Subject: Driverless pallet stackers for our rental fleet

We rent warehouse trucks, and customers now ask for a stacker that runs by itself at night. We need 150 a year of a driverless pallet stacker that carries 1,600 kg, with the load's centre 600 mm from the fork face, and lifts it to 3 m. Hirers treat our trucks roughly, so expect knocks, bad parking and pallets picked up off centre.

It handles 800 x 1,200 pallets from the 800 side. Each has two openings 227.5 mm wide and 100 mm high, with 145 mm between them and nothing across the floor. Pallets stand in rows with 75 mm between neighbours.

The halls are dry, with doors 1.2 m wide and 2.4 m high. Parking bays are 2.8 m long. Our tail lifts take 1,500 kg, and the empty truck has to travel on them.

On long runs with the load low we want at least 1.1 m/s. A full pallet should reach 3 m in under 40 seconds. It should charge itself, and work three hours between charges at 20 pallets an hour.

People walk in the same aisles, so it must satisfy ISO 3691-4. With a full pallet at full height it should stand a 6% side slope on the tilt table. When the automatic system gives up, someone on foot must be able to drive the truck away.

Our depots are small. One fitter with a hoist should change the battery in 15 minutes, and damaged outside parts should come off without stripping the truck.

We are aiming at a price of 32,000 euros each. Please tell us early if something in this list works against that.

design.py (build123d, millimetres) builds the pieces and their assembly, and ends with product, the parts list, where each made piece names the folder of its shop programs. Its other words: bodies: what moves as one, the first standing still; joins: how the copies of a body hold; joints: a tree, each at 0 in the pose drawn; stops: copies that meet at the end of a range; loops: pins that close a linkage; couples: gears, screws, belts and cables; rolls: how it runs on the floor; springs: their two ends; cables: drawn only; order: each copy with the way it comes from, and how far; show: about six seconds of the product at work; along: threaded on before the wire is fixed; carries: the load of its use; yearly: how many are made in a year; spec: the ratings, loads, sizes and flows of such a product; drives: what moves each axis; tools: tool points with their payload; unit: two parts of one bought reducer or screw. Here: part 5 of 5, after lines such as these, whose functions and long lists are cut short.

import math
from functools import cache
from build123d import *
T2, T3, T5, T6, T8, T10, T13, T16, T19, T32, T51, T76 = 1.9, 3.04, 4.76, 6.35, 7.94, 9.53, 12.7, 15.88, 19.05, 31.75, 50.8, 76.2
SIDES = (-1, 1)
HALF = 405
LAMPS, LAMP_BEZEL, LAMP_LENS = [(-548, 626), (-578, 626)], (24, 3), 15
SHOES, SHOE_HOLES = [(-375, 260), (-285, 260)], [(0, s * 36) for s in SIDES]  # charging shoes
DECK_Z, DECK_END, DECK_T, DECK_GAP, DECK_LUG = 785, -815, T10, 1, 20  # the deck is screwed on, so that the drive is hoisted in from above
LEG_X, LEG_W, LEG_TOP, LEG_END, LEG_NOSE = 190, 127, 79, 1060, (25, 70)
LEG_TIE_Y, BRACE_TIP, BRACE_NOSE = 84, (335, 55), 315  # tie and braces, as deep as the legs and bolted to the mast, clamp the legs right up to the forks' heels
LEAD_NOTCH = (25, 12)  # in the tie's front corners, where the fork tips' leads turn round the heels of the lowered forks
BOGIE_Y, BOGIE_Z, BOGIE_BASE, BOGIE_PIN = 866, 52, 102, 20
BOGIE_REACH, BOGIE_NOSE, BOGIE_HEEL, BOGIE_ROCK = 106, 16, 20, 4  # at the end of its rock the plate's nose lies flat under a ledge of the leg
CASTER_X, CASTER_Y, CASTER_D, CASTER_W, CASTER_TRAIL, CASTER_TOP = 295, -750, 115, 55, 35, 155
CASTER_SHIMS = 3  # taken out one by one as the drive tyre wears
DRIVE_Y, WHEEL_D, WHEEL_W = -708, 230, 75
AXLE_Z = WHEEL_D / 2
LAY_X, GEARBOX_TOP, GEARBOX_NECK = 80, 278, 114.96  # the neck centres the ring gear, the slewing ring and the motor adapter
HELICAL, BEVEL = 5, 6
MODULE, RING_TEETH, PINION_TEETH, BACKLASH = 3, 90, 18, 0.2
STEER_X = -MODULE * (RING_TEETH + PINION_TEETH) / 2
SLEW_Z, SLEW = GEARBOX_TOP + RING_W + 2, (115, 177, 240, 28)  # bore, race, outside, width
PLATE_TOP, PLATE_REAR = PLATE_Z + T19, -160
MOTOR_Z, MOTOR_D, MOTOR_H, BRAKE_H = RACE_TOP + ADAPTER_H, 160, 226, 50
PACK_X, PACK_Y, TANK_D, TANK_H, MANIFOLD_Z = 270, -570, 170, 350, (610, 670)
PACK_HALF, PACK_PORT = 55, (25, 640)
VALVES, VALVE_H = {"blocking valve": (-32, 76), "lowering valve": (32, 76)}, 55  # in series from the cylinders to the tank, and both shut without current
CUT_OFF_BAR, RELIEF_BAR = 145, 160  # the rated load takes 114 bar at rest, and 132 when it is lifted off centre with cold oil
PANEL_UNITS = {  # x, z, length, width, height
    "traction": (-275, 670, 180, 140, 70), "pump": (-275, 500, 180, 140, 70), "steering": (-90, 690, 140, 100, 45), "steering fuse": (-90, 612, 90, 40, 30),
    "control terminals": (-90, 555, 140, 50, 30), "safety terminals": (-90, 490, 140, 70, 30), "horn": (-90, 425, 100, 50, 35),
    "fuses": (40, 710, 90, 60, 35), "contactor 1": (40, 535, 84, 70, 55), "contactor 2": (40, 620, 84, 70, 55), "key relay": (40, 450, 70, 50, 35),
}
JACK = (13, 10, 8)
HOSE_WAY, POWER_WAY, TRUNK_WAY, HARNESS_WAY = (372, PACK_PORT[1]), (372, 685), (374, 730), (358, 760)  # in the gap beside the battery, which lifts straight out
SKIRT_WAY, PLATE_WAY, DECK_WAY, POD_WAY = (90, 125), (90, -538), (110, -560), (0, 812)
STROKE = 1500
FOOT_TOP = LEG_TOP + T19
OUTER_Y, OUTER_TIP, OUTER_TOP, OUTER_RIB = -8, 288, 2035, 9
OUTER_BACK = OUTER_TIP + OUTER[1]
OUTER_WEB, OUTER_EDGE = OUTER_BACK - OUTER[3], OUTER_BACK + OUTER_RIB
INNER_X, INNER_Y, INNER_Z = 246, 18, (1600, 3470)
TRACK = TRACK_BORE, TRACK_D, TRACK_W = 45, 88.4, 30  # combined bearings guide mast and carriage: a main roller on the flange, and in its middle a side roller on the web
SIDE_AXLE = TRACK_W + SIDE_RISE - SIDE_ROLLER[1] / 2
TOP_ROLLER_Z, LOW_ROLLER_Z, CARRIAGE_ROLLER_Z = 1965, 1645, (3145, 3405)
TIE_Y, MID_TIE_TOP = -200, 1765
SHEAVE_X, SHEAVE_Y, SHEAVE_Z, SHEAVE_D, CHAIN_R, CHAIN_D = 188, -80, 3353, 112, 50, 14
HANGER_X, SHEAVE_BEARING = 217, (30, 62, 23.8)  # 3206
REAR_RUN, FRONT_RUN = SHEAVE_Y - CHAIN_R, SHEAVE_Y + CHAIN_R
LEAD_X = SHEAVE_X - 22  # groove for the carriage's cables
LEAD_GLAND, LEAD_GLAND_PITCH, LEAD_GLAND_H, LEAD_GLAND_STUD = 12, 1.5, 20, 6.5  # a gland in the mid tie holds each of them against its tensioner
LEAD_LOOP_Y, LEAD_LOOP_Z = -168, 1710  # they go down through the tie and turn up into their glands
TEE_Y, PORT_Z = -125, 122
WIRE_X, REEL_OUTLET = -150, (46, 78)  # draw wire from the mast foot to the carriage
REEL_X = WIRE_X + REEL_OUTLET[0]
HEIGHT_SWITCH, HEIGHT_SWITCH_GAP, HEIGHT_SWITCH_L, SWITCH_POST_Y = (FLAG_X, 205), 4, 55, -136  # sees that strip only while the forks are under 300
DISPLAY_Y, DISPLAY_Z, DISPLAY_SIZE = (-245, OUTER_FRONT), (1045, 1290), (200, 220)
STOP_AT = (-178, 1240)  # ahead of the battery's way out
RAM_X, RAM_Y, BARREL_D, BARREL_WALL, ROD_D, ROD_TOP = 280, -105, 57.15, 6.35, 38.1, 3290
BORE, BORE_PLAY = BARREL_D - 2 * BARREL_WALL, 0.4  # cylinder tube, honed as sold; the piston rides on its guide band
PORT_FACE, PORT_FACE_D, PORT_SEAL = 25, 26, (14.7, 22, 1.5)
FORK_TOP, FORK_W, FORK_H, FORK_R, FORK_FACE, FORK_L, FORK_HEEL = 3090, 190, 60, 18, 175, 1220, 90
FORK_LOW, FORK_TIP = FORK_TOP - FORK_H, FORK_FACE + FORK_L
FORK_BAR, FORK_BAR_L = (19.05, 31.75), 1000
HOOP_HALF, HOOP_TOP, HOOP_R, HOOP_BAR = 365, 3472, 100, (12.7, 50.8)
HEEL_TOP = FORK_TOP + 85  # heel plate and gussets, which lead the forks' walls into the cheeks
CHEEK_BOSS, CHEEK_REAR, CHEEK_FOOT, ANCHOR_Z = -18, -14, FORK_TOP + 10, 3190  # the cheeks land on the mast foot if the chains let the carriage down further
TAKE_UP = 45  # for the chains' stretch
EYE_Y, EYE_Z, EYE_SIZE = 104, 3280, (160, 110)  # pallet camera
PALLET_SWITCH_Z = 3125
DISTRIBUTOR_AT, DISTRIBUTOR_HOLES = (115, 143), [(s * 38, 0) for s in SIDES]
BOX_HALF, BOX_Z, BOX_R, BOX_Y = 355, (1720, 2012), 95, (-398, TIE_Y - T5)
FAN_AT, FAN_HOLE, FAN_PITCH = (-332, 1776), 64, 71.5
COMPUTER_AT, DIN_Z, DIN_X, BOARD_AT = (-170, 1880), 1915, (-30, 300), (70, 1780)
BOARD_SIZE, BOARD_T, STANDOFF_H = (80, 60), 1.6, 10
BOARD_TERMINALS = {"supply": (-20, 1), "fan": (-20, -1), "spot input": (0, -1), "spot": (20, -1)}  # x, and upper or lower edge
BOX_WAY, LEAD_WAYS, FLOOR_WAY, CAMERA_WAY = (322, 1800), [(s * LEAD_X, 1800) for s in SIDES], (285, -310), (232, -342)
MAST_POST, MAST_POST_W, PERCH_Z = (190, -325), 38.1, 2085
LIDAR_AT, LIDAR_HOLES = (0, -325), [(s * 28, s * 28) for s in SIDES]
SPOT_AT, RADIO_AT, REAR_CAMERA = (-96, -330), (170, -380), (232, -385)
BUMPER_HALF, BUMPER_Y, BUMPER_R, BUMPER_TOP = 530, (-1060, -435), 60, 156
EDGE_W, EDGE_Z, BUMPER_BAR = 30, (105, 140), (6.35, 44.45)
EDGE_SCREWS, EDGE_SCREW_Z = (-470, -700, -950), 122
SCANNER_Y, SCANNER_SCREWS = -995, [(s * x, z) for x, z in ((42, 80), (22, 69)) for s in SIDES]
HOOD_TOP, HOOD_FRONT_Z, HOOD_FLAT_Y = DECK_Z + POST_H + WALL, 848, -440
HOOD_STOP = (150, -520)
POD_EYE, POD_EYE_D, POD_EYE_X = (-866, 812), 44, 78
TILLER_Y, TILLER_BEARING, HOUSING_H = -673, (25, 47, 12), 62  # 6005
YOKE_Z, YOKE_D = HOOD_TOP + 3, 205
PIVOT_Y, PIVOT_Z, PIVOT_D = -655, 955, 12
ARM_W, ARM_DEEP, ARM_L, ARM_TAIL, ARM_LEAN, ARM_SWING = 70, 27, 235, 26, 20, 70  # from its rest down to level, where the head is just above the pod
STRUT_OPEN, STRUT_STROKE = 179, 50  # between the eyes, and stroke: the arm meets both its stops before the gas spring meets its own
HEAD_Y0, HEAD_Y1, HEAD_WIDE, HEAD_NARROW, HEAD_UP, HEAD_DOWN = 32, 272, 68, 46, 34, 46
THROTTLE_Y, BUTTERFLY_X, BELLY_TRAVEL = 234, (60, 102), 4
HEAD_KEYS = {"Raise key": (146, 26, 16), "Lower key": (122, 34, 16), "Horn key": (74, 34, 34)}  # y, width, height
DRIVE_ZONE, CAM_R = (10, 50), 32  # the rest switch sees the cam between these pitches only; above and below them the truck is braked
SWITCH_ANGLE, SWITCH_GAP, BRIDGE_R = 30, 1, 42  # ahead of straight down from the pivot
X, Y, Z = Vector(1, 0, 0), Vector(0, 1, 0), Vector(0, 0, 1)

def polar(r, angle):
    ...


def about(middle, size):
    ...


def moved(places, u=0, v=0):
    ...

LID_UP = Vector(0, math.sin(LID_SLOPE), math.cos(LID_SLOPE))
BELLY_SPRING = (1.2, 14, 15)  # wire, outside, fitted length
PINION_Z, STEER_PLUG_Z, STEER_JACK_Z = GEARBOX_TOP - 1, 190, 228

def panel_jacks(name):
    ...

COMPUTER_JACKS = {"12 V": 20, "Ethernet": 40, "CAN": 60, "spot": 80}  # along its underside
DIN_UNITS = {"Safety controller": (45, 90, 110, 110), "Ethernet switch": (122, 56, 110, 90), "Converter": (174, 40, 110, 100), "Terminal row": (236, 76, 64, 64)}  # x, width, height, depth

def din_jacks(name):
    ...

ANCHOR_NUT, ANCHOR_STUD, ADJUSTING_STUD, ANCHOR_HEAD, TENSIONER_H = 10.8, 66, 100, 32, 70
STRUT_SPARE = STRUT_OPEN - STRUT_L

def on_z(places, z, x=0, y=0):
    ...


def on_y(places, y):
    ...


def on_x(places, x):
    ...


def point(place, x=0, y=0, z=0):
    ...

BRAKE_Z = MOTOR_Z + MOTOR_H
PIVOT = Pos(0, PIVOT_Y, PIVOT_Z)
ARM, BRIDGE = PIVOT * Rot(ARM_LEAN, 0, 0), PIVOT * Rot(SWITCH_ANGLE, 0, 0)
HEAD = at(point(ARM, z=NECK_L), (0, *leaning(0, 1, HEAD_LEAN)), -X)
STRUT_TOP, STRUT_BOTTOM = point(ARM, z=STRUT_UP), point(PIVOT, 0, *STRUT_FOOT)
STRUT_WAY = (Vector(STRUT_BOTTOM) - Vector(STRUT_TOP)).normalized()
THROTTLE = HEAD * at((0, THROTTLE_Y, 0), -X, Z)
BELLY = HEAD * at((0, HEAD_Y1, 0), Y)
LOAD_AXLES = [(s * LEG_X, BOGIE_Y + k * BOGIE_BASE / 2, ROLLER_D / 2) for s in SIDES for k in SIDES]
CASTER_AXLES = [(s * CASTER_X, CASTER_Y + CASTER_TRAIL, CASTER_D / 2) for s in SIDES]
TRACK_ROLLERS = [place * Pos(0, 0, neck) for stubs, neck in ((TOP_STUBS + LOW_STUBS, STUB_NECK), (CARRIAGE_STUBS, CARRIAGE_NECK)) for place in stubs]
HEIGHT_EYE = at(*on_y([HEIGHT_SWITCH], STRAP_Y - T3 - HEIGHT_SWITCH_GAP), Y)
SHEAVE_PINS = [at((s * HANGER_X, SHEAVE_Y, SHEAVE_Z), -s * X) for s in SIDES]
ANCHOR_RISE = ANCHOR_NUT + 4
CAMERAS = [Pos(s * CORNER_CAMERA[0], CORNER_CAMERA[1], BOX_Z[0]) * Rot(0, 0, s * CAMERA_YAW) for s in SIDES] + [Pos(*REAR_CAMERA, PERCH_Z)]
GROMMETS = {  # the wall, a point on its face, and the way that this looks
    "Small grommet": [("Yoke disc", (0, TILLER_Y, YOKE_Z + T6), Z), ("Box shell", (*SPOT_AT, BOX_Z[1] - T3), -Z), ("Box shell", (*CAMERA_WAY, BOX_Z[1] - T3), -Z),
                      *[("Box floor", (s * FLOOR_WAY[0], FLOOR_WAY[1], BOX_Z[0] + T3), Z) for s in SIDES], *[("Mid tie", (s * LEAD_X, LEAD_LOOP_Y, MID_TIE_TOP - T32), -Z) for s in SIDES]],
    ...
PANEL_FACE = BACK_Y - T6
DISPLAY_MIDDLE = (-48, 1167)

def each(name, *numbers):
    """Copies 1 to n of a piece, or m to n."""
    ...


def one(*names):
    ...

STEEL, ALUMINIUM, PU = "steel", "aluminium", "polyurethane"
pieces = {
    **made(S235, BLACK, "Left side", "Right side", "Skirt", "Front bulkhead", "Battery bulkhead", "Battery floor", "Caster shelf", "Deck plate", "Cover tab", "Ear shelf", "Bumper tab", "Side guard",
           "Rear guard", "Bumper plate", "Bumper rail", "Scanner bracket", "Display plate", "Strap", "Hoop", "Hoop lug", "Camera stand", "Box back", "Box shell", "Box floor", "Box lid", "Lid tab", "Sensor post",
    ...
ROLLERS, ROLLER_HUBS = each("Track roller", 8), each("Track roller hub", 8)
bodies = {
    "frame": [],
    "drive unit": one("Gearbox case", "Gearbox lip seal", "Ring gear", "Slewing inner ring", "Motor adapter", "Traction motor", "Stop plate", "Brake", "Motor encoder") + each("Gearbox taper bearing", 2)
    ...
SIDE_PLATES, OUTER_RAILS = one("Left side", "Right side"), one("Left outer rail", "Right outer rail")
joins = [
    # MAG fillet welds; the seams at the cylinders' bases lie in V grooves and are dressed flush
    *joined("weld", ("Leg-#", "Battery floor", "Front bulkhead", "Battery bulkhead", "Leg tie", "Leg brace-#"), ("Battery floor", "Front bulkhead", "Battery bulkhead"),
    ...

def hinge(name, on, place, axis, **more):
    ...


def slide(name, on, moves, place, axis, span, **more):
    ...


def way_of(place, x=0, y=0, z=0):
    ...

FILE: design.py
ROLLER_BODIES = ["frame"] * 2 + ["inner mast"] * 2 + ["carriage"] * 4
ROLLER_RAILS = each("Inner rail", 2) + OUTER_RAILS + ["Inner rail-1"] * 2 + ["Inner rail-2"] * 2

joints = [
    hinge("steering", "frame", (0, DRIVE_Y, SLEW_Z), Z, moves="drive unit", range=[-90, 90]),
    hinge("traction", "drive unit", (0, DRIVE_Y, AXLE_Z), X, moves="drive wheel"),
    hinge("layshaft", "drive unit", (LAY_X, DRIVE_Y, 250), Z),
    hinge("rotor", "drive unit", (0, DRIVE_Y, MOTOR_Z), Z),
    hinge("pinion", "frame", (STEER_X, DRIVE_Y, PINION_Z), Z),
    slide("lift", "frame", "inner mast", (0, INNER_Y, TOP_ROLLER_Z), Z, [-STROKE, 0]),
    slide("carriage", "inner mast", "carriage", (0, INNER_Y, CARRIAGE_ROLLER_Z[0]), Z, [-STROKE, 0]),
    *[hinge(f"sheave {k}", "inner mast", point(place, z=HANGER_X - SHEAVE_X), X) for k, place in enumerate(SHEAVE_PINS, 1)],
    *[hinge(f"track roller {k}", on, point(place, z=TRACK_W / 2), X) for k, (on, place) in enumerate(zip(ROLLER_BODIES, TRACK_ROLLERS), 1)],
    *[hinge(f"side roller {k}", on, point(place, z=SIDE_AXLE), Y) for k, (on, place) in enumerate(zip(ROLLER_BODIES, TRACK_ROLLERS), 1)],
    *[hinge(f"bogie {k}", "frame", (s * LEG_X, BOGIE_Y, BOGIE_Z), X, range=[-BOGIE_ROCK, BOGIE_ROCK], holds_by="load") for k, s in enumerate(SIDES, 1)],
    *[hinge(f"load roller {k}", f"bogie {(k + 1) // 2}", p, X) for k, p in enumerate(LOAD_AXLES, 1)],
    *[hinge(f"caster {k}", "frame", (s * CASTER_X, CASTER_Y, CASTER_TOP), Z) for k, s in enumerate(SIDES, 1)],
    *[hinge(f"caster wheel {k}", f"caster {k}", p, X) for k, p in enumerate(CASTER_AXLES, 1)],
    hinge("tiller turn", "frame", (0, TILLER_Y, DECK_Z), Z, moves="yoke", range=[-90, 90], holds_by="hand"),
    hinge("tiller pitch", "yoke", point(PIVOT), X, moves="tiller", range=[0, ARM_SWING]),
    hinge("strut swing", "tiller", STRUT_TOP, X, moves="strut tube"),
    slide("strut", "strut tube", "strut rod", STRUT_TOP, STRUT_WAY, [STRUT_SPARE - STRUT_STROKE, STRUT_SPARE]),
    hinge("throttle", "tiller", point(THROTTLE), X, range=[-30, 30], holds_by="hand"),  # the sensor's own spring centres it
    slide("belly", "tiller", "belly", point(BELLY), way_of(BELLY, z=1), [-BELLY_TRAVEL, 0]),
]


def step(copies, **way):
    return {"put": one(copies) if isinstance(copies, str) else list(copies), **way}


def put(way, travel, *copies):
    """One step for each copy, or list of copies, all from the same side."""
    return [step(c, **{"from": list(way), "travel": travel}) for c in copies]


def first(*copies):
    return [{"put": one(*copies)}]


def group(name, *steps):
    return [{"group": name, "steps": [s for part in steps for s in part]}]


def both(travel, *names, inward=False):
    """Each side's copy from its own side, or from the middle."""
    return [put((-s if inward else s) * X, travel, f"{name}-{k}")[0] for name in names for k, s in enumerate(SIDES, 1)]


def grommets(*walls):
    return [put(way, 12, f"{name}-{k}")[0] for name, seats in GROMMETS.items() for k, (wall, _, way) in enumerate(seats, 1) if wall in walls]


def roller(k, way):
    return put(way, 35, [ROLLER_HUBS[k - 1], ROLLERS[k - 1]], f"Roller shim-{k}", [f"Side roller holder-{k}", f"Side roller-{k}"], each("Holder screw", 2 * k - 1, 2 * k))


def bogie(k):
    a, b = 2 * k - 1, 2 * k
    return group(f"bogie {k}", first(f"Bogie plate-{a}"), put(X, 20, f"Bogie bush-{a}", each("Roller axle", a, b)), *[put(X, 90, [f"Load roller core-{n}", f"Load roller tyre-{n}"]) for n in (a, b)],
                 put(X, 20, f"Bogie plate-{b}", f"Bogie bush-{b}")) + put(-Z, 80, f"@bogie {k}") + put(SIDES[k - 1] * X, 140, f"Bogie pin-{k}") + put(Z, 20, f"Pin screw-{k}")


def cylinder(k):
    return (group(f"ram {k}", first(f"Piston rod-{k}"), put(Z, 1650, f"Gland-{k}", f"Rod wiper-{k}"), put(-Z, 40, f"Piston-{k}", f"Guide band-{k}", f"Piston seal-{k}"))
            + group(f"cylinder {k}", first(f"Cylinder barrel-{k}"), put(-Z, 20, f"Cylinder base-{k}"), put(Z, 20, f"Cylinder neck-{k}"), put(Z, 130, f"@ram {k}")) + put(Z, 2000, f"@cylinder {k}"))


def anchor(k):
    return group(f"anchor {k}", first((each("Chain anchor", 2) + each("Adjusting anchor", 2))[k - 1]), put(-Z, 70, f"Anchor nut-{2 * k - 1}")) + put(Z, 56, f"@anchor {k}") + put(-Z, 35, f"Anchor nut-{2 * k}")


def top_roller(k):
    side = SIDES[k - 1]
    return group(f"top roller {k}", first(f"Top stub-{k}"), roller(k, -side * X)) + [step(f"@top roller {k}", path=[[0, 0, 150], [side * 60, 0, 0]])]


ARM_REAR, HEAD_UP_WAY, HEAD_OUT_WAY = way_of(ARM, y=-1), Vector(way_of(HEAD, z=1)), Vector(way_of(HEAD, y=1))
order = [
    # Chassis weldment
    *first("Battery floor"), *put(-Z, 60, each("Leg", 2), "Leg tie", each("Leg brace", 2)), *put(Z, 60, "Front bulkhead"), *put(-Y, 60, "Battery bulkhead", each("Caster shelf", 2)), *put(-X, 60, "Left side"), *put(X, 60, "Right side"),
    *put(-Y, 160, "Skirt"), *put(-Y, 420, "Drive plate"), *put(Z, 40, each("Deck lug", 6), each("Lid lug", 2)), *put(Z, 100, each("Ear shelf", 2), each("Ear", 2)),
    *put(-X, 40, each("Bumper tab", 2)), *put(X, 40, each("Bumper tab", 3, 4)), *put(-Y, 40, each("Bumper tab", 5, 6)),
    *grommets("Right side", "Skirt", "Front bulkhead", "Battery bulkhead", "Drive plate"),
    # Wheels and drive
    *bogie(1), *bogie(2),
    *put(-Z, 170, *[[f"Caster shim-{k}", f"Caster shim-{k + CASTER_SHIMS}"] for k in range(CASTER_SHIMS, 0, -1)]),
    *put(-Z, 170, *[[f"Caster {part}-{k}" for part in ("plate", "fork", "core", "tyre")] for k in (1, 2)]), *put(-Z, 170, each("Caster bolt", 8)),
    *put(-Z, 330, one("Slewing inner ring", "Slewing outer ring")), *put(Z, 40, each("Outer ring bolt", 8)), *put(Z, 60, each("Stop lug", 2), each("Lug bolt", 4)),
    *group("wheel unit", first("Gearbox case", "Gearbox input", "Gearbox layshaft", "Gearbox output", "Gearbox lip seal", *each("Gearbox taper bearing", 2)), put(-X, 150, one("Drive rim", "Drive tyre")),
           put(-X, 40, each("Wheel bolt", 5)), put(Z, 80, "Ring gear")), *put(-Z, 360, "@wheel unit"),
    *put(Z, 480, "Motor adapter"), *put(Z, 110, each("Inner ring bolt", 6)),
    *group("motor", first("Traction motor", "Motor rotor"), put(Z, 90, one("Brake", "Brake disc")), put(Z, 70, each("Brake screw", 3)), put(Z, 40, "Motor encoder"), put(Z, 15, each("Encoder screw", 2))),
    *group("panel", first("Controller plate"), put(-Y, 20, "Traction controller", "Pump controller", "Steering controller", each("Main contactor", 2), "Fuse block", "Horn", "Steering fuse", "Key relay", "Control terminals", "Safety terminals"),
           put(-Y, 20, each("Unit screw", 2 * len(PANEL_UNITS)))),
    *put(-Y, 480, "@panel"), *put(-Y, 20, each("Panel screw", 4)),
    *put(-X, 40, *zip(each("Status lamp", 2), each("Status lamp lens", 2))), *put(X, 30, each("Status lamp nut", 2)),
    *put(Z, 480, "@motor"), *put(X, 60, "Stop plate"), *put(Z, 60, each("Motor bolt", 2), each("Stop bolt", 2)),
    *group("steering motor", first("Steering motor", "Steering output"), put((*polar(1, 180 / PINION_TEETH), 0), 10, "Pinion key"), put(-Z, 30, "Pinion", "Pinion washer", "Pinion screw")),
    *put(Z, 540, "@steering motor"), *put(Z, 240, each("Steering screw", 4)),
    *group("power pack", first("Pack manifold"), put(-Z, 340, "Pack tank"), put(Z, 70, each("Tank screw", 2), "Pack motor"), put(Z, 200, each("Pack screw", 2)), put(-X, 20, "Pressure sensor")),
    *put(Z, 560, "@power pack"), *put(Y, 30, each("Pack bolt", 2)),
    *put(X, 20, *zip(each("Charging block", 2), each("Charging shoe", 2))), *put(X, 30, each("Shoe screw", 4)),
    *put(Z, 720, one("Battery", "Battery plug")), *put(Y, 20, each("Battery bolt", 2)),
    # Outer mast and cylinders
    *group("outer mast", first("Mast foot"), put(Z, 30, *OUTER_RAILS, "Switch post"), put(Z, 40, "Top tie"), put(-Y, 30, "Mid tie", "Tie web"), both(40, "Mast lug"), grommets("Tie web"),
           put(X, 20, "Display plate"), put(X, 20, one("Display", "Display glass")), put(-X, 20, each("Display screw", 4)), put(X, 50, one("Stop button", "Stop button head")), put(-X, 50, "Stop button nut"),
           put(Z, 20, "Tee", each("Tee screw", 2), "Height encoder", each("Reel screw", 2)), put(-Y, 30, each("Cylinder clamp", 2)), put(-Y, 90, each("Clamp screw", 4)), anchor(1), anchor(2),
           put(Z, 20, each("Cable gland", 2)), grommets("Mid tie"),
           put(Y, 70, "Height switch", "Height switch nut-2"), put(-Y, 30, "Height switch nut")),
    *put(Y, 300, "@outer mast"), *put(Z, 50, each("Foot bolt", 8)), *put(Z, 70, each("Mast washer", 3, 4)), *both(70, "Mast washer", "Mast bolt"),
    *cylinder(1), *cylinder(2), *put(-Z, 30, each("Base washer", 2), each("Base bolt", 2)), *both(20, "Port seal", "Burst valve", inward=True),
    # Carriage and inner mast
    *group("carriage", first("Apron"), put(-Z, 70, each("Fork", 2), each("Fork bar", 4)), put(Y, 20, each("Nose cap", 2)), put(-Z, 20, each("Fork nose", 2)), put(-Y, 80, each("Carriage cheek", 2)), put(-Y, 30, "Heel plate", each("Heel gusset", 2)),
           put(Z, 200, "Carriage shelf"), put(-Y, 20, each("Hoop lug", 2), each("Anchor lug", 2)), put(-X, 35, each("Carriage stub", 2)), put(X, 35, each("Carriage stub", 3, 4)),
           *[roller(k, X if k > 6 else -X) for k in range(5, 9)], anchor(3), anchor(4), put(Z, 20, each("Cable tensioner", 2)), put(-Z, 15, "Wire screw"),
           put(Y, 70, "Hoop"), put(-X, 30, each("Hoop screw", 2)), put(X, 30, each("Hoop screw", 3, 4)), put(Y, 60, each("Photocell", 3)), put(-Y, 50, each("Photocell nut", 3)), put(Z, 200, "Distributor", each("Distributor screw", 2)),
           put(-Y, 80, "Camera stand"), [step(each("Stand screw", 2), path=[[0, 0, 70], [0, 60, 0]])],
           put(Y, 30, one("Pallet camera", "Pallet camera window")), put(-Y, 20, each("Camera screw", 2))),
    *group("inner mast", first("Head tie"), put(Y, 30, each("Inner rail", 2)), both(40, "Mast stub"), put(-Y, 30, "Lower tie"), put(-Y, 60, each("Strap", 2), "Switch flag"), put(-Y, 80, each("Hanger", 2)),
           both(25, "Sheave pin", inward=True), put(-Y, 100, each("Rod lug", 2)), put(Z, 40, each("Carriage stop", 2)), roller(3, -X), roller(4, X),
           *[group(f"sheave {k}", first(f"Sheave-{k}"), put(-s * X, 50, [f"Sheave bearing inner-{k}", f"Sheave bearing outer-{k}"], f"Bore circlip-{k}")) + put(-s * X, 60, f"@sheave {k}", f"Sheave circlip-{k}") for k, s in enumerate(SIDES, 1)],
           put(-Z, 1900, "@carriage")),
    *put(Z, 450, "@inner mast"), *put(Z, 45, each("Rod bolt", 2)),
    *top_roller(1), *top_roller(2), *both(50, "Stub bolt"),
    # Controller box
    *group("box", first("Box back"), put(-Y, 30, "Box shell"), put(-Z, 20, "Box floor"), put(-Y, 20, each("Lid tab", 4)), put(Z, 20, "Sensor post", "Sensor plate"), grommets("Box back", "Box shell", "Box floor", "Sensor plate"),
           put(Z, 20, one("Lidar", "Lidar head"), "Radio", one("Spot lamp", "Spot lens")), put(-Z, 15, each("Lidar screw", 2), "Stem screw-4", each("Spot screw", 2)),
           *[put(-Y if k == 3 else -Z, 60, [f"Depth camera-{k}", f"Depth camera window-{k}"]) for k in (1, 2, 3)], put(Z, 15, each("Stem screw", 3)),
           put(-Y, 220, "Computer"), put(-Y, 15, each("Computer screw", 4)), group("rail", first("DIN rail"), put(X, 320, *DIN_UNITS)), put(-Y, 220, "@rail"),
           put(-Y, 15, each("Rail screw", 2), each("Board standoff", 4), "Interface board", each("Board screw", 4))),
    *put(-Y, 60, "@box"), *put(-Y, 25, each("Box screw", 4)), *put(-Y, 120, "Fan"), *put(-X, 20, each("Fan screw", 4), "Filter grille", "Blanking plug"), *put(-Y, 20, "Box lid", each("Lid screw", 4)),
    # Deck, with the tiller's bearing, and covers
    *group("deck", first("Deck plate"), put(-Y, 30, each("Cover tab", 2)), put(Z, 40, each("Tiller stop", 2)), grommets("Deck plate"),
           group("tiller housing", first("Tiller housing"), put(-Z, 20, one("Tiller bearing inner", "Tiller bearing outer")), put(Z, 20, one("Tiller bearing inner-2", "Tiller bearing outer-2"))),
           put(Z, 40, "@tiller housing"), put(Z, 20, each("Housing screw", 4)), put(Z, 120, "Tiller spindle"), put(-Z, 30, "Spindle circlip", "Angle magnet", "Angle sensor", each("Sensor screw", 2)), put(-Y, 20, "Stop pin")),
    *put(Z, 120, "@deck"), *put(Z, 25, each("Deck screw", 6)), *put(Z, 15, each("Tall post", 4), each("Short post", 2)), *put(LID_UP, 110, each("Tall post", 5, 6)),
    *group("deck cover", first("Deck cover"), put(Z, 50, one("Stop button-2", "Stop button head-2")), put(-Z, 50, "Stop button nut-2")), *put(Z, 110, "@deck cover"), *put(Z, 20, each("Cover washer", 4), each("Cover screw", 4)),
    *put(Z, 110, "Battery lid"), *put(LID_UP, 20, each("Cover washer", 7, 8), each("Cover screw", 7, 8)),
    # Tiller
    *group("tiller", first("Tiller arm"), put(ARM_REAR, 20, "Arm plate"), put(ARM_REAR, 60, "Tiller cam"), put(HEAD_UP_WAY, 80, "Grip"), put(HEAD_UP_WAY, 60, "Head spine"), put(-HEAD_UP_WAY, 60, "Lower shell", *HEAD_KEYS),
           put(HEAD_UP_WAY, 30, one("Throttle sensor", "Throttle shaft"), one("Belly switch", "Belly plunger")), put(HEAD_UP_WAY, 50, "Upper shell"), put(-HEAD_UP_WAY, 45, each("Head screw", 4)),
           both(45, "Butterfly", "Butterfly screw"), group("belly cap", first("Belly cap"), put(-HEAD_OUT_WAY, 50, each("Belly guide", 2))), put(HEAD_OUT_WAY, 70, "Belly spring", "@belly cap")),
    *group("yoke", first("Yoke disc"), put(Z, 20, each("Yoke cheek", 2)), put(Y, 30, "Switch bridge"), both(15, "Pivot bush"), put(way_of(BRIDGE, z=1), 40, "Rest switch", "Switch nut"), grommets("Yoke disc"),
           [step("@tiller", path=[[0, 0, 15], [0, 90, 0]])], put(X, 75, "Pivot pin"), put(ARM_REAR, 90, one("Gas spring tube", "Gas spring rod"), each("Long sleeve", 2), each("Short sleeve", 2)), put(X, 75, "Upper strut pin", "Lower strut pin")),
    *put(Z, 20, "@yoke"), *put(Z, 20, each("Yoke screw", 4)), step("Shroud", path=[[0, 0, 8], [0, 190, 0]]), *put(Z, 100, each("Shroud screw", 2)),
    # Red cover and pod, which come off first for service
    *group("rear cover", first("Rear cover"), put(Y, 20, each("Magnet block", 2), each("Cover magnet", 2))), *put(-Y, 220, "@rear cover"), *put(-Y, 20, each("Cover washer", 5, 6), each("Cover screw", 5, 6)),
    *group("pod", first("Pod"), put(-X, 40, "Key switch"), put(X, 25, "Key switch nut"), put(X, 40, "Start button"), put(-X, 25, "Start button nut")), *put(-Y, 150, "@pod"), *put(Z, 25, each("Cover washer", 9, 10), each("Pod screw", 2)),
    # Guards and bumper
    *put(-Y, 220, "Rear guard"), *both(20, "Side guard"), *put(-X, 15, each("Guard screw", 9)), *put(X, 15, each("Guard screw", 10, 18)), *put(-Y, 15, each("Guard screw", 19, 20)),
    *put(-Y, 30, "Scanner bracket", each("Bracket screw", 4)), *put(Z, 20, one("Low scanner", "Low scanner head")), *put(-Z, 15, each("Scanner screw", 2)),
    *group("bumper", first("Bumper plate"), put(-Z, 50, "Bumper rail", one("Edge carrier", "Safety edge")), put(X, 20, each("Edge screw", 3)), put(-X, 20, each("Edge screw", 4, 6))),
    *put(-Y, 520, "@bumper"), *put(Z, 20, each("Bumper screw", 6)),
]


def run(body, d, *corners):
    """Points and directions along straight runs between corners, which are rounded to three diameters."""
    corners = [Vector(c) for c in corners]
    ways = [(b - a).normalized() for a, b in zip(corners, corners[1:])]
    points = [(corners[0], ways[0])]
    for corner, a, b in zip(corners[1:], ways, ways[1:]):
        short = 3.1 * d * math.tan(math.radians(a.get_angle(b)) / 2)
        points += [(corner - a * short, a), (corner + b * short, b)]
    return [[body, [round(v, 2) for v in p], [round(v, 4) for v in way]] for p, way in [*points, (corners[-1], ways[-1])]]


def cable(d, *corners, finish="black rubber", on="frame", then=()):
    """A cable that is tied to one body, and may go on to others: then lists (body, corners...)."""
    return {"d": d, "finish": finish, "through": [p for body, *part in [(on, *corners), *then] for p in run(body, d, *part)]}


def over_sheave(x, d, start, end, finish):
    """Up from the outer mast, over a sheave and down to the carriage."""
    turn_points = [["inner mast", [x, SHEAVE_Y + u, SHEAVE_Z + v], [0, v / CHAIN_R, -u / CHAIN_R]] for u, v in (polar(CHAIN_R, a) for a in range(180, -1, -45))]
    return {"d": d, "finish": finish, "through": run("frame", d, *start) + turn_points + run("carriage", d, *end)}


def stud(name, k, out=0):
    """Terminal k of a unit on the controller plate, counted from its middle, or a point out in front of it."""
    x, z, length, _, height = PANEL_UNITS[name]
    return x + k * (length - 50) / 4, PANEL_FACE - height - out, z


def link(d, a, b, out, finish="black rubber"):
    """A loop from one terminal stud to another."""
    return cable(d, stud(*a), stud(*a, out), stud(*b, out), stud(*b), finish=finish)


LOOM_Y, BOX_LOOM_Y = PANEL_FACE - 92, BOX_Y[1] - 150  # the planes in which leads cross in front of the units


def jack(name, use):
    """The way into a socket of a unit on the controller plate or on the top-hat rail: a point in front of it, and its mouth."""
    if name in PANEL_UNITS:
        (x, z, _, _, height), (u, v) = PANEL_UNITS[name], panel_jacks(name)[use]
        return [(x + u, y, z + v) for y in (LOOM_Y, PANEL_FACE - height + 10 - JACK[2])]
    (x, _, _, depth), (u, v) = DIN_UNITS[name], din_jacks(name)[use]
    return [(x + u, y, DIN_Z + v) for y in (BOX_LOOM_Y, BOX_Y[1] - depth - JACK[2])]


def computer_jack(use):
    x, y, z = COMPUTER_AT[0] + COMPUTER_JACKS[use], BOX_Y[1] - 30, COMPUTER_AT[1] - 62 - JACK[2]
    return [(x, BOX_LOOM_Y, z - 25), (x, y, z - 25), (x, y, z)]


def board_jack(use):
    u, edge = BOARD_TERMINALS[use]
    x, y, z = BOARD_AT[0] + u, BOX_Y[1] - STANDOFF_H - 6, BOARD_AT[1] + edge * BOARD_SIZE[1] / 2
    return [(x, y - 60, z + edge * 15), (x, y, z + edge * 15), (x, y, z)]


def lead(d, a, b):
    """From one socket to another."""
    return cable(d, *a[::-1], *b)


def to_mast(u, v, y):
    """From the controller plate behind the power pack, beside the battery and into the groove of the right rail, at y; u and v place it in the bundle."""
    (x0, z0), (x1, z1) = moved([TRUNK_WAY, HARNESS_WAY], u, v)
    return [(60 + u, -680 - u, z0), (x0, -680 - u, z0), (x0, -330, z0), (x1, -250, z1), (x1, -150 - v, z1), (x1, -150 - v, 850), (x1, y, 900), (GROOVE_X, y, 990)]


def to_box(u, v, y):
    """Up that groove, round the mid tie's arm and into the box."""
    x, z = BOX_WAY[0] + u, BOX_WAY[1] + v
    return [(GROOVE_X, y, 1690), (HARNESS_WAY[0] + u, y, z), (HARNESS_WAY[0] + u, -100, z), (x, -160, z), (x, BOX_LOOM_Y, z)]


def from_rear(u, v):
    """Through the skirt, past the drive and up through the drive plate."""
    (x0, z0), (x1, y1) = moved([SKIRT_WAY, PLATE_WAY], u, v)
    return [(x0, -960, z0), (x0, -890, z0), (178 + u, -800, 200 + v), (178 + u, -620, 200 + v), (x1, y1, 260), (x1, y1, 385)]


def from_deck(u, v):
    """Down through the deck."""
    return [(DECK_WAY[0] + u, DECK_WAY[1] + v, z) for z in (POD_WAY[1], 745)]


def to_carriage(side, port, *end):
    """From the box through its gland, over a sheave and through its tensioner."""
    x, z = side * LEAD_X, LEAD_WAYS[0][1]
    loop = on_x([(BOX_LOOM_Y, z), (LEAD_LOOP_Y, z), (LEAD_LOOP_Y, LEAD_LOOP_Z), (REAR_RUN, LEAD_LOOP_Z), (REAR_RUN, MID_TIE_TOP + LEAD_GLAND_H)], x)
    return over_sheave(x, 6, [*port[::-1], *loop], [(x, FRONT_RUN, ANCHOR_Z + T19 + TENSIONER_H), (x, FRONT_RUN, ANCHOR_Z - 22), *end], "black rubber")


# Supply rails
#   24 V, 300 A: battery, 300 A fuse, two main contactors in series, then the traction (250 A) and pump (300 A) controllers; 50 mm2.
#   24 V, 40 A: second contactor, steering fuse, steering controller; 2 x 6 mm2.
#   24 V, 15 A (7.4 A drawn): control fuse, key relay, control terminals, main harness, terminal row; it feeds the controllers' logic, the safety controller, Ethernet switch, converter and interface board.
#     The key switch's supply contact carries only the relay's coil, by way of the safety terminals.
#   12 V, 10 A: converter, to the computer.    PoE, 60 W (41 W drawn): Ethernet switch, to the lidar, four cameras, display and radio.    5 V: traction and steering controllers, to the throttle and the angle sensor.
#   24 V, 100 A: charging shoes, to the battery's own charge contactor and fuse; 25 mm2. The shoes are dead until that contactor closes.
# Stop circuit, two channels throughout; each thin cable holds all the cores of its device
#   Inputs of the safety controller: the mast's stop button by its own cable;
#     by the safety terminals and the safety harness, the deck's stop button, safety edge, low scanner, start button, the key switch's mode contacts, the rest switch and both contactors' mirror contacts;
#     by the safety terminals and the speed harness, the motor encoder, the steering motor's encoder and the height switch.
#   Its outputs, by the safety harness: each contactor's coil (0.6 A), the blocking valve (0.8 A), the plus of the lowering valve (0.8 A) and of the brake (1.3 A), and the controllers' enables for automatic and for manual.
#     The traction controller switches the brake's minus and the pump controller the lowering valve's. Every stop drops all of these outputs, so it shuts both valves too.
#   Speed: 1.28 m/s only while the height switch sees the mast down and the wheel is within 10 degrees of straight, and 0.3 m/s forks first; otherwise, or with either signal lost, 0.2 m/s. Going faster trips a stop.
#   Key at automatic: the scanner's field is 1.2 m, for a stop in 0.75 m. A tiller pulled into its drive zone trips a stop, which holds until the start button is pressed.
#   Key at manual: the scanner is muted and the controllers obey only the tiller; the brake lifts only while the rest switch sees the drive zone. Stop buttons, edge and speed limits stay in force.
# Drivers and inputs
#   Traction motor (3 x 25 mm2), horn, status lamps, throttle, belly switch, tiller keys and, by the safety terminals, the rest switch and the encoder: traction controller.
#   Pump motor (2 x 50 mm2), pressure sensor and, by the safety terminals, the lowering valve: pump controller, which stops the lift above the cut-off, and lowering when slack chains let the pressure fall.
#   Steering motor (3 x 6 mm2), the tiller's angle sensor and, by the safety terminals, the motor's absolute encoder: steering controller.    Spot lamp and fan: interface board.
#   CAN: computer, terminal row, main harness, control terminals with the battery and height encoder, then the steering, traction and pump controllers.
#   Ethernet, 10 of 12 ports: computer, safety controller, low scanner, lidar, three depth cameras, pallet camera (left carriage cable), display and radio.
CHAIN_END = ANCHOR_RISE + ANCHOR_HEAD
SOCKETS = [Vector(DISTRIBUTOR_AT[0] + k * 15, DISTRIBUTOR_AT[1], FORK_TOP + T13 + 28) for k in (-1.5, 0.5, 1.5)]
GROOVE_X, STUD_Y, STUD_Z = OUTER_BACK + OUTER_RIB / 2, DRIVE_Y + 92, MOTOR_Z + 204
PLUS, HOSE, HOSE_X = "red rubber", 14, HOSE_WAY[0] + 3
(PLUS_Z, MINUS_Z), (SIGNAL_X, SIGNAL_Z), VALVE_TOP = about(POWER_WAY[1], 16), (TRUNK_WAY[0] - 7, TRUNK_WAY[1] + 4), MANIFOLD_Z[1] + VALVE_H
FORK_RUN, HEEL_RUN = (LEG_X - FORK_W / 2 + T8 + FORK_BAR[0] / 2, FORK_LOW + FORK_BAR[1] + 2.2), (118, FORK_TOP - 12)
RISER_Y = LEG_TIE_Y - LEAD_NOTCH[1] / 2
cables = [
    # Leaf chains BL544 of 97 kN, each under 8.5 kN
    *[over_sheave(x, CHAIN_D, [(x, REAR_RUN, MID_TIE_TOP + CHAIN_END + up) for up in (0, 20)], [(x, FRONT_RUN, ANCHOR_Z + T19 + TAKE_UP + CHAIN_END + up) for up in (20, 0)], "blackened steel") for x in (-SHEAVE_X, SHEAVE_X)],
    cable(1, *[(WIRE_X, FRONT_RUN, FOOT_TOP + REEL_OUTLET[1] + up) for up in (0, 3)], finish=STEEL, then=[("carriage", *[(WIRE_X, FRONT_RUN, ANCHOR_Z - down) for down in (7, 4)])]),
    cable(HOSE, (PACK_X + PACK_HALF + 6, PACK_Y + PACK_PORT[0], PACK_PORT[1]), (HOSE_X, PACK_Y + PACK_PORT[0], PACK_PORT[1]), (HOSE_X, -152, PACK_PORT[1]), (200, -160, 480), (0, TEE_Y, 260), (0, TEE_Y, PORT_Z + 30)),
    *[cable(HOSE, (s * 32, TEE_Y, PORT_Z), (s * 80, TEE_Y, PORT_Z), (s * 170, RAM_Y, PORT_Z), (s * (RAM_X - PORT_FACE - PORT_SEAL[2] - 32), RAM_Y, PORT_Z)) for s in SIDES],
    # Battery, contactors and controllers. All that crosses the battery comes out of the gap on its right and ends in its plug, which is pulled and hung over the right side before the battery is lifted
    cable(13, (-240, -405, 645), (-170, -405, 645), (-60, -405, PLUS_Z), (POWER_WAY[0], -405, PLUS_Z), (POWER_WAY[0], -655, PLUS_Z), (150, -655, PLUS_Z), stud("fuses", 1.5, 85), stud("fuses", 1.5), finish=PLUS),
    cable(13, (-240, -385, 645), (-170, -385, 645), (-60, -385, MINUS_Z), (POWER_WAY[0], -385, MINUS_Z), (POWER_WAY[0], -655, MINUS_Z), (210, -655, MINUS_Z), (130, -625, 715), (-242.5, -625, 715),
          stud("traction", 1, 30), stud("traction", 1)),
    link(13, ("fuses", -1.5), ("contactor 1", -1.5), 48, PLUS), link(13, ("contactor 1", 1.5), ("contactor 2", 1.5), 42, PLUS), link(13, ("contactor 2", -1.5), ("traction", 2), 45, PLUS),
    link(13, ("traction", 2), ("pump", 2), 42, PLUS), link(13, ("traction", 1), ("pump", 1), 42),
    link(6, ("contactor 2", -1.5), ("steering fuse", 1.5), 32, PLUS), link(6, ("steering fuse", -1.5), ("steering", 2), 26, PLUS), link(6, ("traction", 1), ("steering", 1), 58),
    *[cable(10, (HALF, y, z), (360, y, z), (360, y, 625), (240, y, 625), (-170, -350 - 16 * k, 625), (-240, -350 - 16 * k, 625), finish=finish) for k, ((y, z), finish) in enumerate(zip(SHOES[::-1], (PLUS, "black rubber")))],
    cable(6, (-280, -380, 655), (-280, -380, SIGNAL_Z), (SIGNAL_X, -380, SIGNAL_Z), (SIGNAL_X, -660, SIGNAL_Z), (120, -660, SIGNAL_Z), (80, LOOM_Y, SIGNAL_Z), *jack("control terminals", "battery")),
    # Control supply and CAN
    lead(5, jack("fuses", "control"), jack("key relay", "supply")), lead(5, jack("key relay", "load"), jack("control terminals", "24 V")),
    cable(4, stud("traction", 1), stud("traction", 1, 22), *jack("control terminals", "0 V")),
    lead(5, jack("control terminals", "CAN"), jack("steering", "CAN in")), lead(5, jack("steering", "CAN out"), jack("traction", "CAN in")), lead(5, jack("traction", "CAN out"), jack("pump", "CAN in")),
    cable(4, (REEL_X + 35, FRONT_RUN, FOOT_TOP + 8), (-40, FRONT_RUN, FOOT_TOP + 8), (-40, -178, FOOT_TOP + 8), (HOSE_WAY[0] - 8, -178, HOSE_WAY[1] + 10), (HOSE_WAY[0] - 8, -680, HOSE_WAY[1] + 10),
          (140, -680, HOSE_WAY[1] + 10), (100, LOOM_Y, HOSE_WAY[1] + 10), *jack("control terminals", "height")),
    # Pump
    *[cable(13, stud("pump", k), (stud("pump", k)[0], y, 500), (stud("pump", k)[0], y, z), (x, y, z), (x, PACK_Y + side * 14, 730), (PACK_X - 78, PACK_Y + side * 14, 730), finish=finish)
      for k, x, y, z, side, finish in ((0, 112, -598, 415, 1, PLUS), (-1, 132, -598, 398, -1, "black rubber"))],
    *[cable(5, (x, y, VALVE_TOP), (x, y, z), (175, y, z), (160, LOOM_Y, z), *jack("safety terminals", use)) for use, (x, y), z in zip(VALVES, moved(VALVES.values(), PACK_X, PACK_Y), (746, 755))],
    lead(5, jack("safety terminals", "pump"), jack("pump", "safety")),
    cable(4, (PACK_X - PACK_HALF - 30, PACK_Y, PACK_PORT[1]), (160, PACK_Y, PACK_PORT[1]), *jack("pump", "pressure")),
    # Traction motor, brake and encoder, with a loop for the steering's swing
    *[cable(10, stud("traction", -k), stud("traction", -k, 50 + 14 * k), (-300 - 14 * k, -700, 690 + 12 * k), (-230, -700, 690 + 12 * k), finish="orange rubber",
            then=[("drive unit", ((k - 1) * 26, STUD_Y, STUD_Z + 50), ((k - 1) * 26, STUD_Y, STUD_Z))]) for k in range(3)],
    *[cable(d, *jack("safety terminals", use)[::-1], (-215, -590, z - 110), (-250, -690, z), (-200, -690, z), then=[("drive unit", (x, DRIVE_Y + y, top + 30), (x, DRIVE_Y + y, top))])
      for d, use, z, x, y, top in ((5, "brake", 700, -22, 42, BRAKE_Z + BRAKE_H), (6, "encoder", 715, 0, 18, BRAKE_Z + BRAKE_H + 32))],
    # Steering
    *[cable(6, stud("steering", k - 1), stud("steering", k - 1, 40), *[(STEER_X + 8 * k, y, PLATE_TOP + STEER_PLUG_Z) for y in (-590, DRIVE_Y + 44)], finish="orange rubber") for k in (-1, 0, 1)],
    cable(6, *on_z([(STEER_X - 36, DRIVE_Y), (STEER_X - 64, DRIVE_Y), (STEER_X - 64, LOOM_Y)], PLATE_TOP + STEER_JACK_Z), *jack("safety terminals", "steering encoder")),
    lead(6, jack("safety terminals", "steering"), jack("steering", "encoder")),
    cable(4, (-10, TILLER_Y + 33, DECK_Z - 20), (-70, TILLER_Y + 33, DECK_Z - 20), *jack("steering", "angle")),
    # Tiller: head, arm, hollow spindle
    cable(6, point(HEAD, 0, THROTTLE_Y - 4, 10), point(HEAD, 0, 214, 22), point(HEAD, 0, 180, 22), point(HEAD, 0, 130, 8), point(HEAD, 0, 12, 8), point(ARM, 0, 15, 180), point(ARM, -10, 15, 60), on="tiller",
          then=[("yoke", point(ARM, -10, 14, 14), point(ARM, -10, 14, -12), (-10, TILLER_Y - 1.3, YOKE_Z + 42), (0, TILLER_Y - 1.3, YOKE_Z + 16), (0, TILLER_Y - 1.3, DECK_Z - 30)), ("frame", (-30, TILLER_Y, 735), (-150, TILLER_Y, 735), *jack("traction", "tiller"))]),
    cable(2.5, point(BRIDGE, z=-CAM_R - SWITCH_GAP - 30), point(BRIDGE, z=-CAM_R - SWITCH_GAP - 38), point(BRIDGE, -16.4, 0, -CAM_R - SWITCH_GAP - 38), (-15, PIVOT_Y + 10, PIVOT_Z - 58), (0, TILLER_Y + 3.1, PIVOT_Z - 56),
          (0, TILLER_Y + 3.1, DECK_Z - 30), on="yoke", then=[("frame", (-30, TILLER_Y + 6, 735), (-160, TILLER_Y + 6, 735), (-160, LOOM_Y, 735), *jack("safety terminals", "rest switch"))]),
    *[cable(2, point(HEAD, 0, y, 1 - HEAD_DOWN), point(HEAD, 0, y, -32 + 4 * k), point(HEAD, 5 * k - 5, THROTTLE_Y, -30 + 4 * k), point(HEAD, 5 * k - 5, THROTTLE_Y, -11), on="tiller") for k, (y, _, _) in enumerate(HEAD_KEYS.values())],
    cable(3, point(HEAD, 10, 259), point(HEAD, 26, 259), point(HEAD, 26, THROTTLE_Y + 11), on="tiller"),
    # Key switch, lamps and horn
    *[cable(4, (s * (POD_EYE_X - 32), *POD_EYE), (s * 3, *POD_EYE), (s * 3, -790, POD_WAY[1]), (DECK_WAY[0] + s * 3, -730, POD_WAY[1]), *from_deck(s * 3, -2), *port)
      for s, port in zip(SIDES, (jack("safety terminals", "key"), jack("safety terminals", "start")))],
    lead(4, jack("safety terminals", "key relay"), jack("key relay", "key")),
    *[cable(4, (30 - HALF, y, z), (-358, y, z), (-358, y - 2, z - 45), *jack("traction", f"lamp {k}")) for k, (y, z) in enumerate(LAMPS, 1)],
    lead(5, jack("horn", "signal"), jack("traction", "horn")),
    # Stop circuit
    cable(5, (*HOOD_STOP, HOOD_TOP - 45), (*HOOD_STOP, POD_WAY[1]), *from_deck(0, 4), *jack("safety terminals", "hood stop")),
    cable(4, (SKIRT_WAY[0], BUMPER_Y[0] + EDGE_W, EDGE_SCREW_Z), (SKIRT_WAY[0], -1010, EDGE_SCREW_Z), *from_rear(4, 3), *jack("safety terminals", "edge")),

    cable(5, (31, SCANNER_Y + 8, 52), (SKIRT_WAY[0] - 4, SCANNER_Y + 8, 52), *from_rear(-4, 3), *jack("safety terminals", "scanner")),
    *[lead(5, jack(f"contactor {k}", "coil"), jack("safety terminals", f"contactor {k}")) for k in (1, 2)],
    lead(6, jack("safety terminals", "traction"), jack("traction", "safety")),
    cable(9, *jack("safety terminals", "harness")[::-1], (20, LOOM_Y, 690), *to_mast(5, -5, -31), *to_box(5, -5, -31), *jack("Safety controller", "harness")),
    cable(8, *jack("safety terminals", "speed harness")[::-1], (0, LOOM_Y, 690), *to_mast(0, 3, -12), *to_box(0, 3, -12), *jack("Safety controller", "speed harness")),
    cable(5, point(HEIGHT_EYE, z=-HEIGHT_SWITCH_L - 8), *on_y([HEIGHT_SWITCH], -182), *on_z([(HOSE_WAY[0] - 8, -176), (HOSE_WAY[0] - 8, -680), (140, -680), (100, LOOM_Y)], HOSE_WAY[1] - 10), *jack("safety terminals", "height switch")),
    cable(5, *on_y([(OUTER_EDGE + T5 - 45, STOP_AT[1]), (285, STOP_AT[1]), (285, 1190), (GROOVE_X, 1120), (GROOVE_X, 900)], STOP_AT[0]), (HARNESS_WAY[0], -120, 875), (HARNESS_WAY[0], 8, 920), (GROOVE_X, 8, 990),
          *to_box(0, 10, 8), *jack("Safety controller", "mast stop")),
    # Main harness, and the Ethernet leads beside it
    cable(9, *jack("control terminals", "harness")[::-1], (10, LOOM_Y, 700), *to_mast(-5, -5, -42), *to_box(-5, -5, -42), *jack("Terminal row", "harness")),
    cable(6, (31, SCANNER_Y - 8, 52), (SKIRT_WAY[0], SCANNER_Y - 8, 52), *from_rear(0, -4), (PLATE_WAY[0], LOOM_Y, 450), (PLATE_WAY[0], LOOM_Y, 690), *to_mast(7, 4, -21), *to_box(-7, 4, -21), *jack("Ethernet switch", "scanner")),
    cable(6, (OUTER_EDGE + 22, 20, DISPLAY_MIDDLE[1] + DISPLAY_SIZE[1] / 2), (OUTER_EDGE + 22, 20, 1330), (GROOVE_X, 20, 1400), *to_box(7, 4, 20), *jack("Ethernet switch", "display")),
    # Carriage
    to_carriage(1, jack("Safety controller", "forks"), (137, 40, HEEL_TOP + 3), (137, 109, HEEL_TOP + 3), (137, 109, 3115), (137, DISTRIBUTOR_AT[1] - 14, 3115)),
    to_carriage(-1, jack("Ethernet switch", "pallet camera"), (-137, 40, HEEL_TOP + 3), (-137, 135, HEEL_TOP + 3), (-60, 135, HEEL_TOP + 3), (-60, 135, EYE_Z - 46)),
    # The fork tips' leads lie on the inner fork bars, beside the legs when the forks are down
    *[cable(4, (s * LEG_X, FORK_TIP - 48.5, FORK_TOP - 35), (s * LEG_X, 1280, FORK_TOP - 35), (s * 150, 1220, FORK_RUN[1]), *[(s * FORK_RUN[0], y, FORK_RUN[1]) for y in (1150, 200)],
            *[(s * HEEL_RUN[0], y, HEEL_RUN[1]) for y in (140, RISER_Y)], (s * HEEL_RUN[0], RISER_Y, socket.Z + 40), *[(70, RISER_Y, socket.Z + 40)] * (s < 0), socket + Z * 40, socket, on="carriage") for s, socket in zip(SIDES, SOCKETS[1:])],
    cable(4, (0, FORK_FACE - 48.5, PALLET_SWITCH_Z), (0, 118, PALLET_SWITCH_Z), (0, 88, PALLET_SWITCH_Z + 12), (60, 80, 3150), SOCKETS[0] + Z * 20, SOCKETS[0], on="carriage"),
    # In and on the box
    *[lead(5, jack("Terminal row", name), jack(name, "supply")) for name in ("Converter", "Ethernet switch", "Safety controller")],
    lead(5, jack("Converter", "12 V"), computer_jack("12 V")), lead(5, jack("Terminal row", "CAN"), computer_jack("CAN")),
    lead(6, jack("Ethernet switch", "computer"), computer_jack("Ethernet")), lead(6, jack("Ethernet switch", "safety"), jack("Safety controller", "Ethernet")),
    lead(4, jack("Terminal row", "board"), board_jack("supply")), lead(4, computer_jack("spot")[1:], board_jack("spot input")),
    cable(4, *board_jack("fan")[::-1], (-340, -265, 1740), (-340, -265, 1775), (-340, FAN_AT[0] + 40, 1775)),
    cable(4, *board_jack("spot")[::-1], (*SPOT_AT, 1740), (*SPOT_AT, BOX_Z[1] + 8)),
    *[cable(6, *start, (MAST_POST[0] + k * 4, MAST_POST[1], 2112), (MAST_POST[0] + k * 4, MAST_POST[1], 1990), *jack("Ethernet switch", use))
      for k, use, start in ((-1, "lidar", [(38, LIDAR_AT[1], 2098), (130, LIDAR_AT[1], 2098)]), (1, "radio", [(RADIO_AT[0] + 24, RADIO_AT[1] + 14, 2128)]))],
    cable(5, (REAR_CAMERA[0], REAR_CAMERA[1] + 22, 2050), (*CAMERA_WAY, 2050), (*CAMERA_WAY, 1985), *jack("Ethernet switch", "camera 3")),
    *[cable(5, point(place, 0, 22, -34), point(place, 0, 50, -34), (s * FLOOR_WAY[0], FLOOR_WAY[1], 1700), (s * FLOOR_WAY[0], FLOOR_WAY[1], 1760), (s * 200, BOX_LOOM_Y, 1780), *jack("Ethernet switch", f"camera {k}"))
      for k, (s, place) in enumerate(zip(SIDES, CAMERAS), 1)],
]

LIFT_RATED, LIFT_PEAK = (round(2 * math.pi * BORE**2 / 4 * bar / 10, -2) for bar in (CUT_OFF_BAR, RELIEF_BAR))  # both cylinders; 9 l/min at the relief take 2.8 of the pump motor's 3 kW
product = {
    "name": "Autonomous pallet stacker, 1600 kg, 3 m",
    "yearly": 150,
    "pieces": pieces,
    "bodies": bodies,
    "joins": joins,
    "joints": joints,
    "stops": [
        {"joint": "lift", "at": 0, "between": ["Piston-1", "Gland-1"]}, {"joint": "lift", "at": -STROKE, "between": ["Piston-1", "Cylinder base-1"]},
        *[{"joint": f"bogie {k}", "at": s * BOGIE_ROCK, "between": [f"Bogie plate-{2 * k}", f"Leg-{k}"]} for k in (1, 2) for s in SIDES],
        {"joint": "tiller turn", "at": -90, "between": ["Stop pin-1", "Tiller stop-1"]}, {"joint": "tiller turn", "at": 90, "between": ["Stop pin-1", "Tiller stop-2"]},
        *[{"joint": "tiller pitch", "at": angle, "between": ["Tiller arm-1", "Yoke cheek-1"]} for angle in (0, ARM_SWING)],
        {"joint": "belly", "at": -BELLY_TRAVEL, "between": ["Belly cap-1", "Upper shell-1"]},
    ],
    "springs": [{"copy": "Gas spring rod-1", "from": ["tiller", STRUT_TOP], "to": ["yoke", STRUT_BOTTOM]},
                {"copy": "Belly spring-1", "from": ["tiller", point(BELLY, z=2)], "to": ["belly", point(BELLY, z=2 + BELLY_SPRING[2])]}],
    "loops": [{"between": ["strut rod", "yoke"], "at": STRUT_BOTTOM, "axis": list(X)}],
    "couples": [
        {"follows": "layshaft", "drive": "traction", "ratio": BEVEL, "between": ["Gearbox layshaft-1", "Gearbox output-1"], "unit": True},
        {"follows": "rotor", "drive": "layshaft", "ratio": -HELICAL, "between": ["Gearbox input-1", "Gearbox layshaft-1"], "unit": True},
        {"follows": "pinion", "drive": "steering", "ratio": -RING_TEETH / PINION_TEETH, "between": ["Pinion-1", "Ring gear-1"]},
        {"follows": "carriage", "drive": "lift", "ratio": 1, "cable": True},  # by the two leaf chains
        *[{"follows": f"track roller {k}", "drive": "lift" if k < 5 else "carriage", "friction": True, "between": list(pair)} for k, pair in enumerate(zip(ROLLERS, ROLLER_RAILS), 1)],
    ],
    "rolls": {"along": list(Y), "driven_by": "traction",
              "wheels": [["traction", "Drive tyre-1"], *[[f"load roller {k}", f"Load roller tyre-{k}"] for k in range(1, 5)], *[[f"caster wheel {k}", f"Caster tyre-{k}"] for k in (1, 2)]]},
    "drives": [
        {"joint": "traction", "by": ["Traction motor-1", "Motor rotor-1"], "rated": 108, "peak": 300, "speed": 640, "brake": True},
        {"joint": "steering", "by": ["Steering motor-1", "Steering output-1"], "rated": 250, "peak": 500, "speed": 60},
        {"joint": "lift", "by": ["Cylinder barrel-1", "Piston rod-1"], "rated": LIFT_RATED, "peak": LIFT_PEAK, "speed": 48, "brake": True},  # the brake is the check valve
    ],
    "tools": [{"on": "Fork-1", "at": [0, FORK_FACE + 600, FORK_TOP], "payload_kg": 1600}],
    "carries": [{"on": each("Fork", 2), "newtons": 15700}],
    "cables": cables,
    "order": order,
    "show": [
        {"move": {"lift": -STROKE}, "seconds": 1.6}, {"move": {"traction": -300}, "seconds": 1}, {"move": {"lift": -STROKE + 100}, "seconds": 0.4},
        {"move": {"steering": 60, "tiller turn": 60, "tiller pitch": 35}, "seconds": 0.7}, {"move": {"steering": 0, "tiller turn": 0, "tiller pitch": 0}, "seconds": 0.7},
        {"move": {"traction": 0}, "seconds": 1}, {"move": {"lift": 0}, "seconds": 1.6},
    ],
    "spec": {"grams": 1250000, "size": [2 * BUMPER_HALF, FORK_TIP - BUMPER_Y[0], HOOP_TOP], "volts": 24, "watts": 5000, "ip": 20,
             "work": [{"drive": "lift", "by": "fluid", "out": "carriage", "travel": STROKE, "newtons": 17000, "rated": LIFT_RATED}],
             "loads": [{"in": "Cylinder barrel-1", "bar": RELIEF_BAR}]},
}
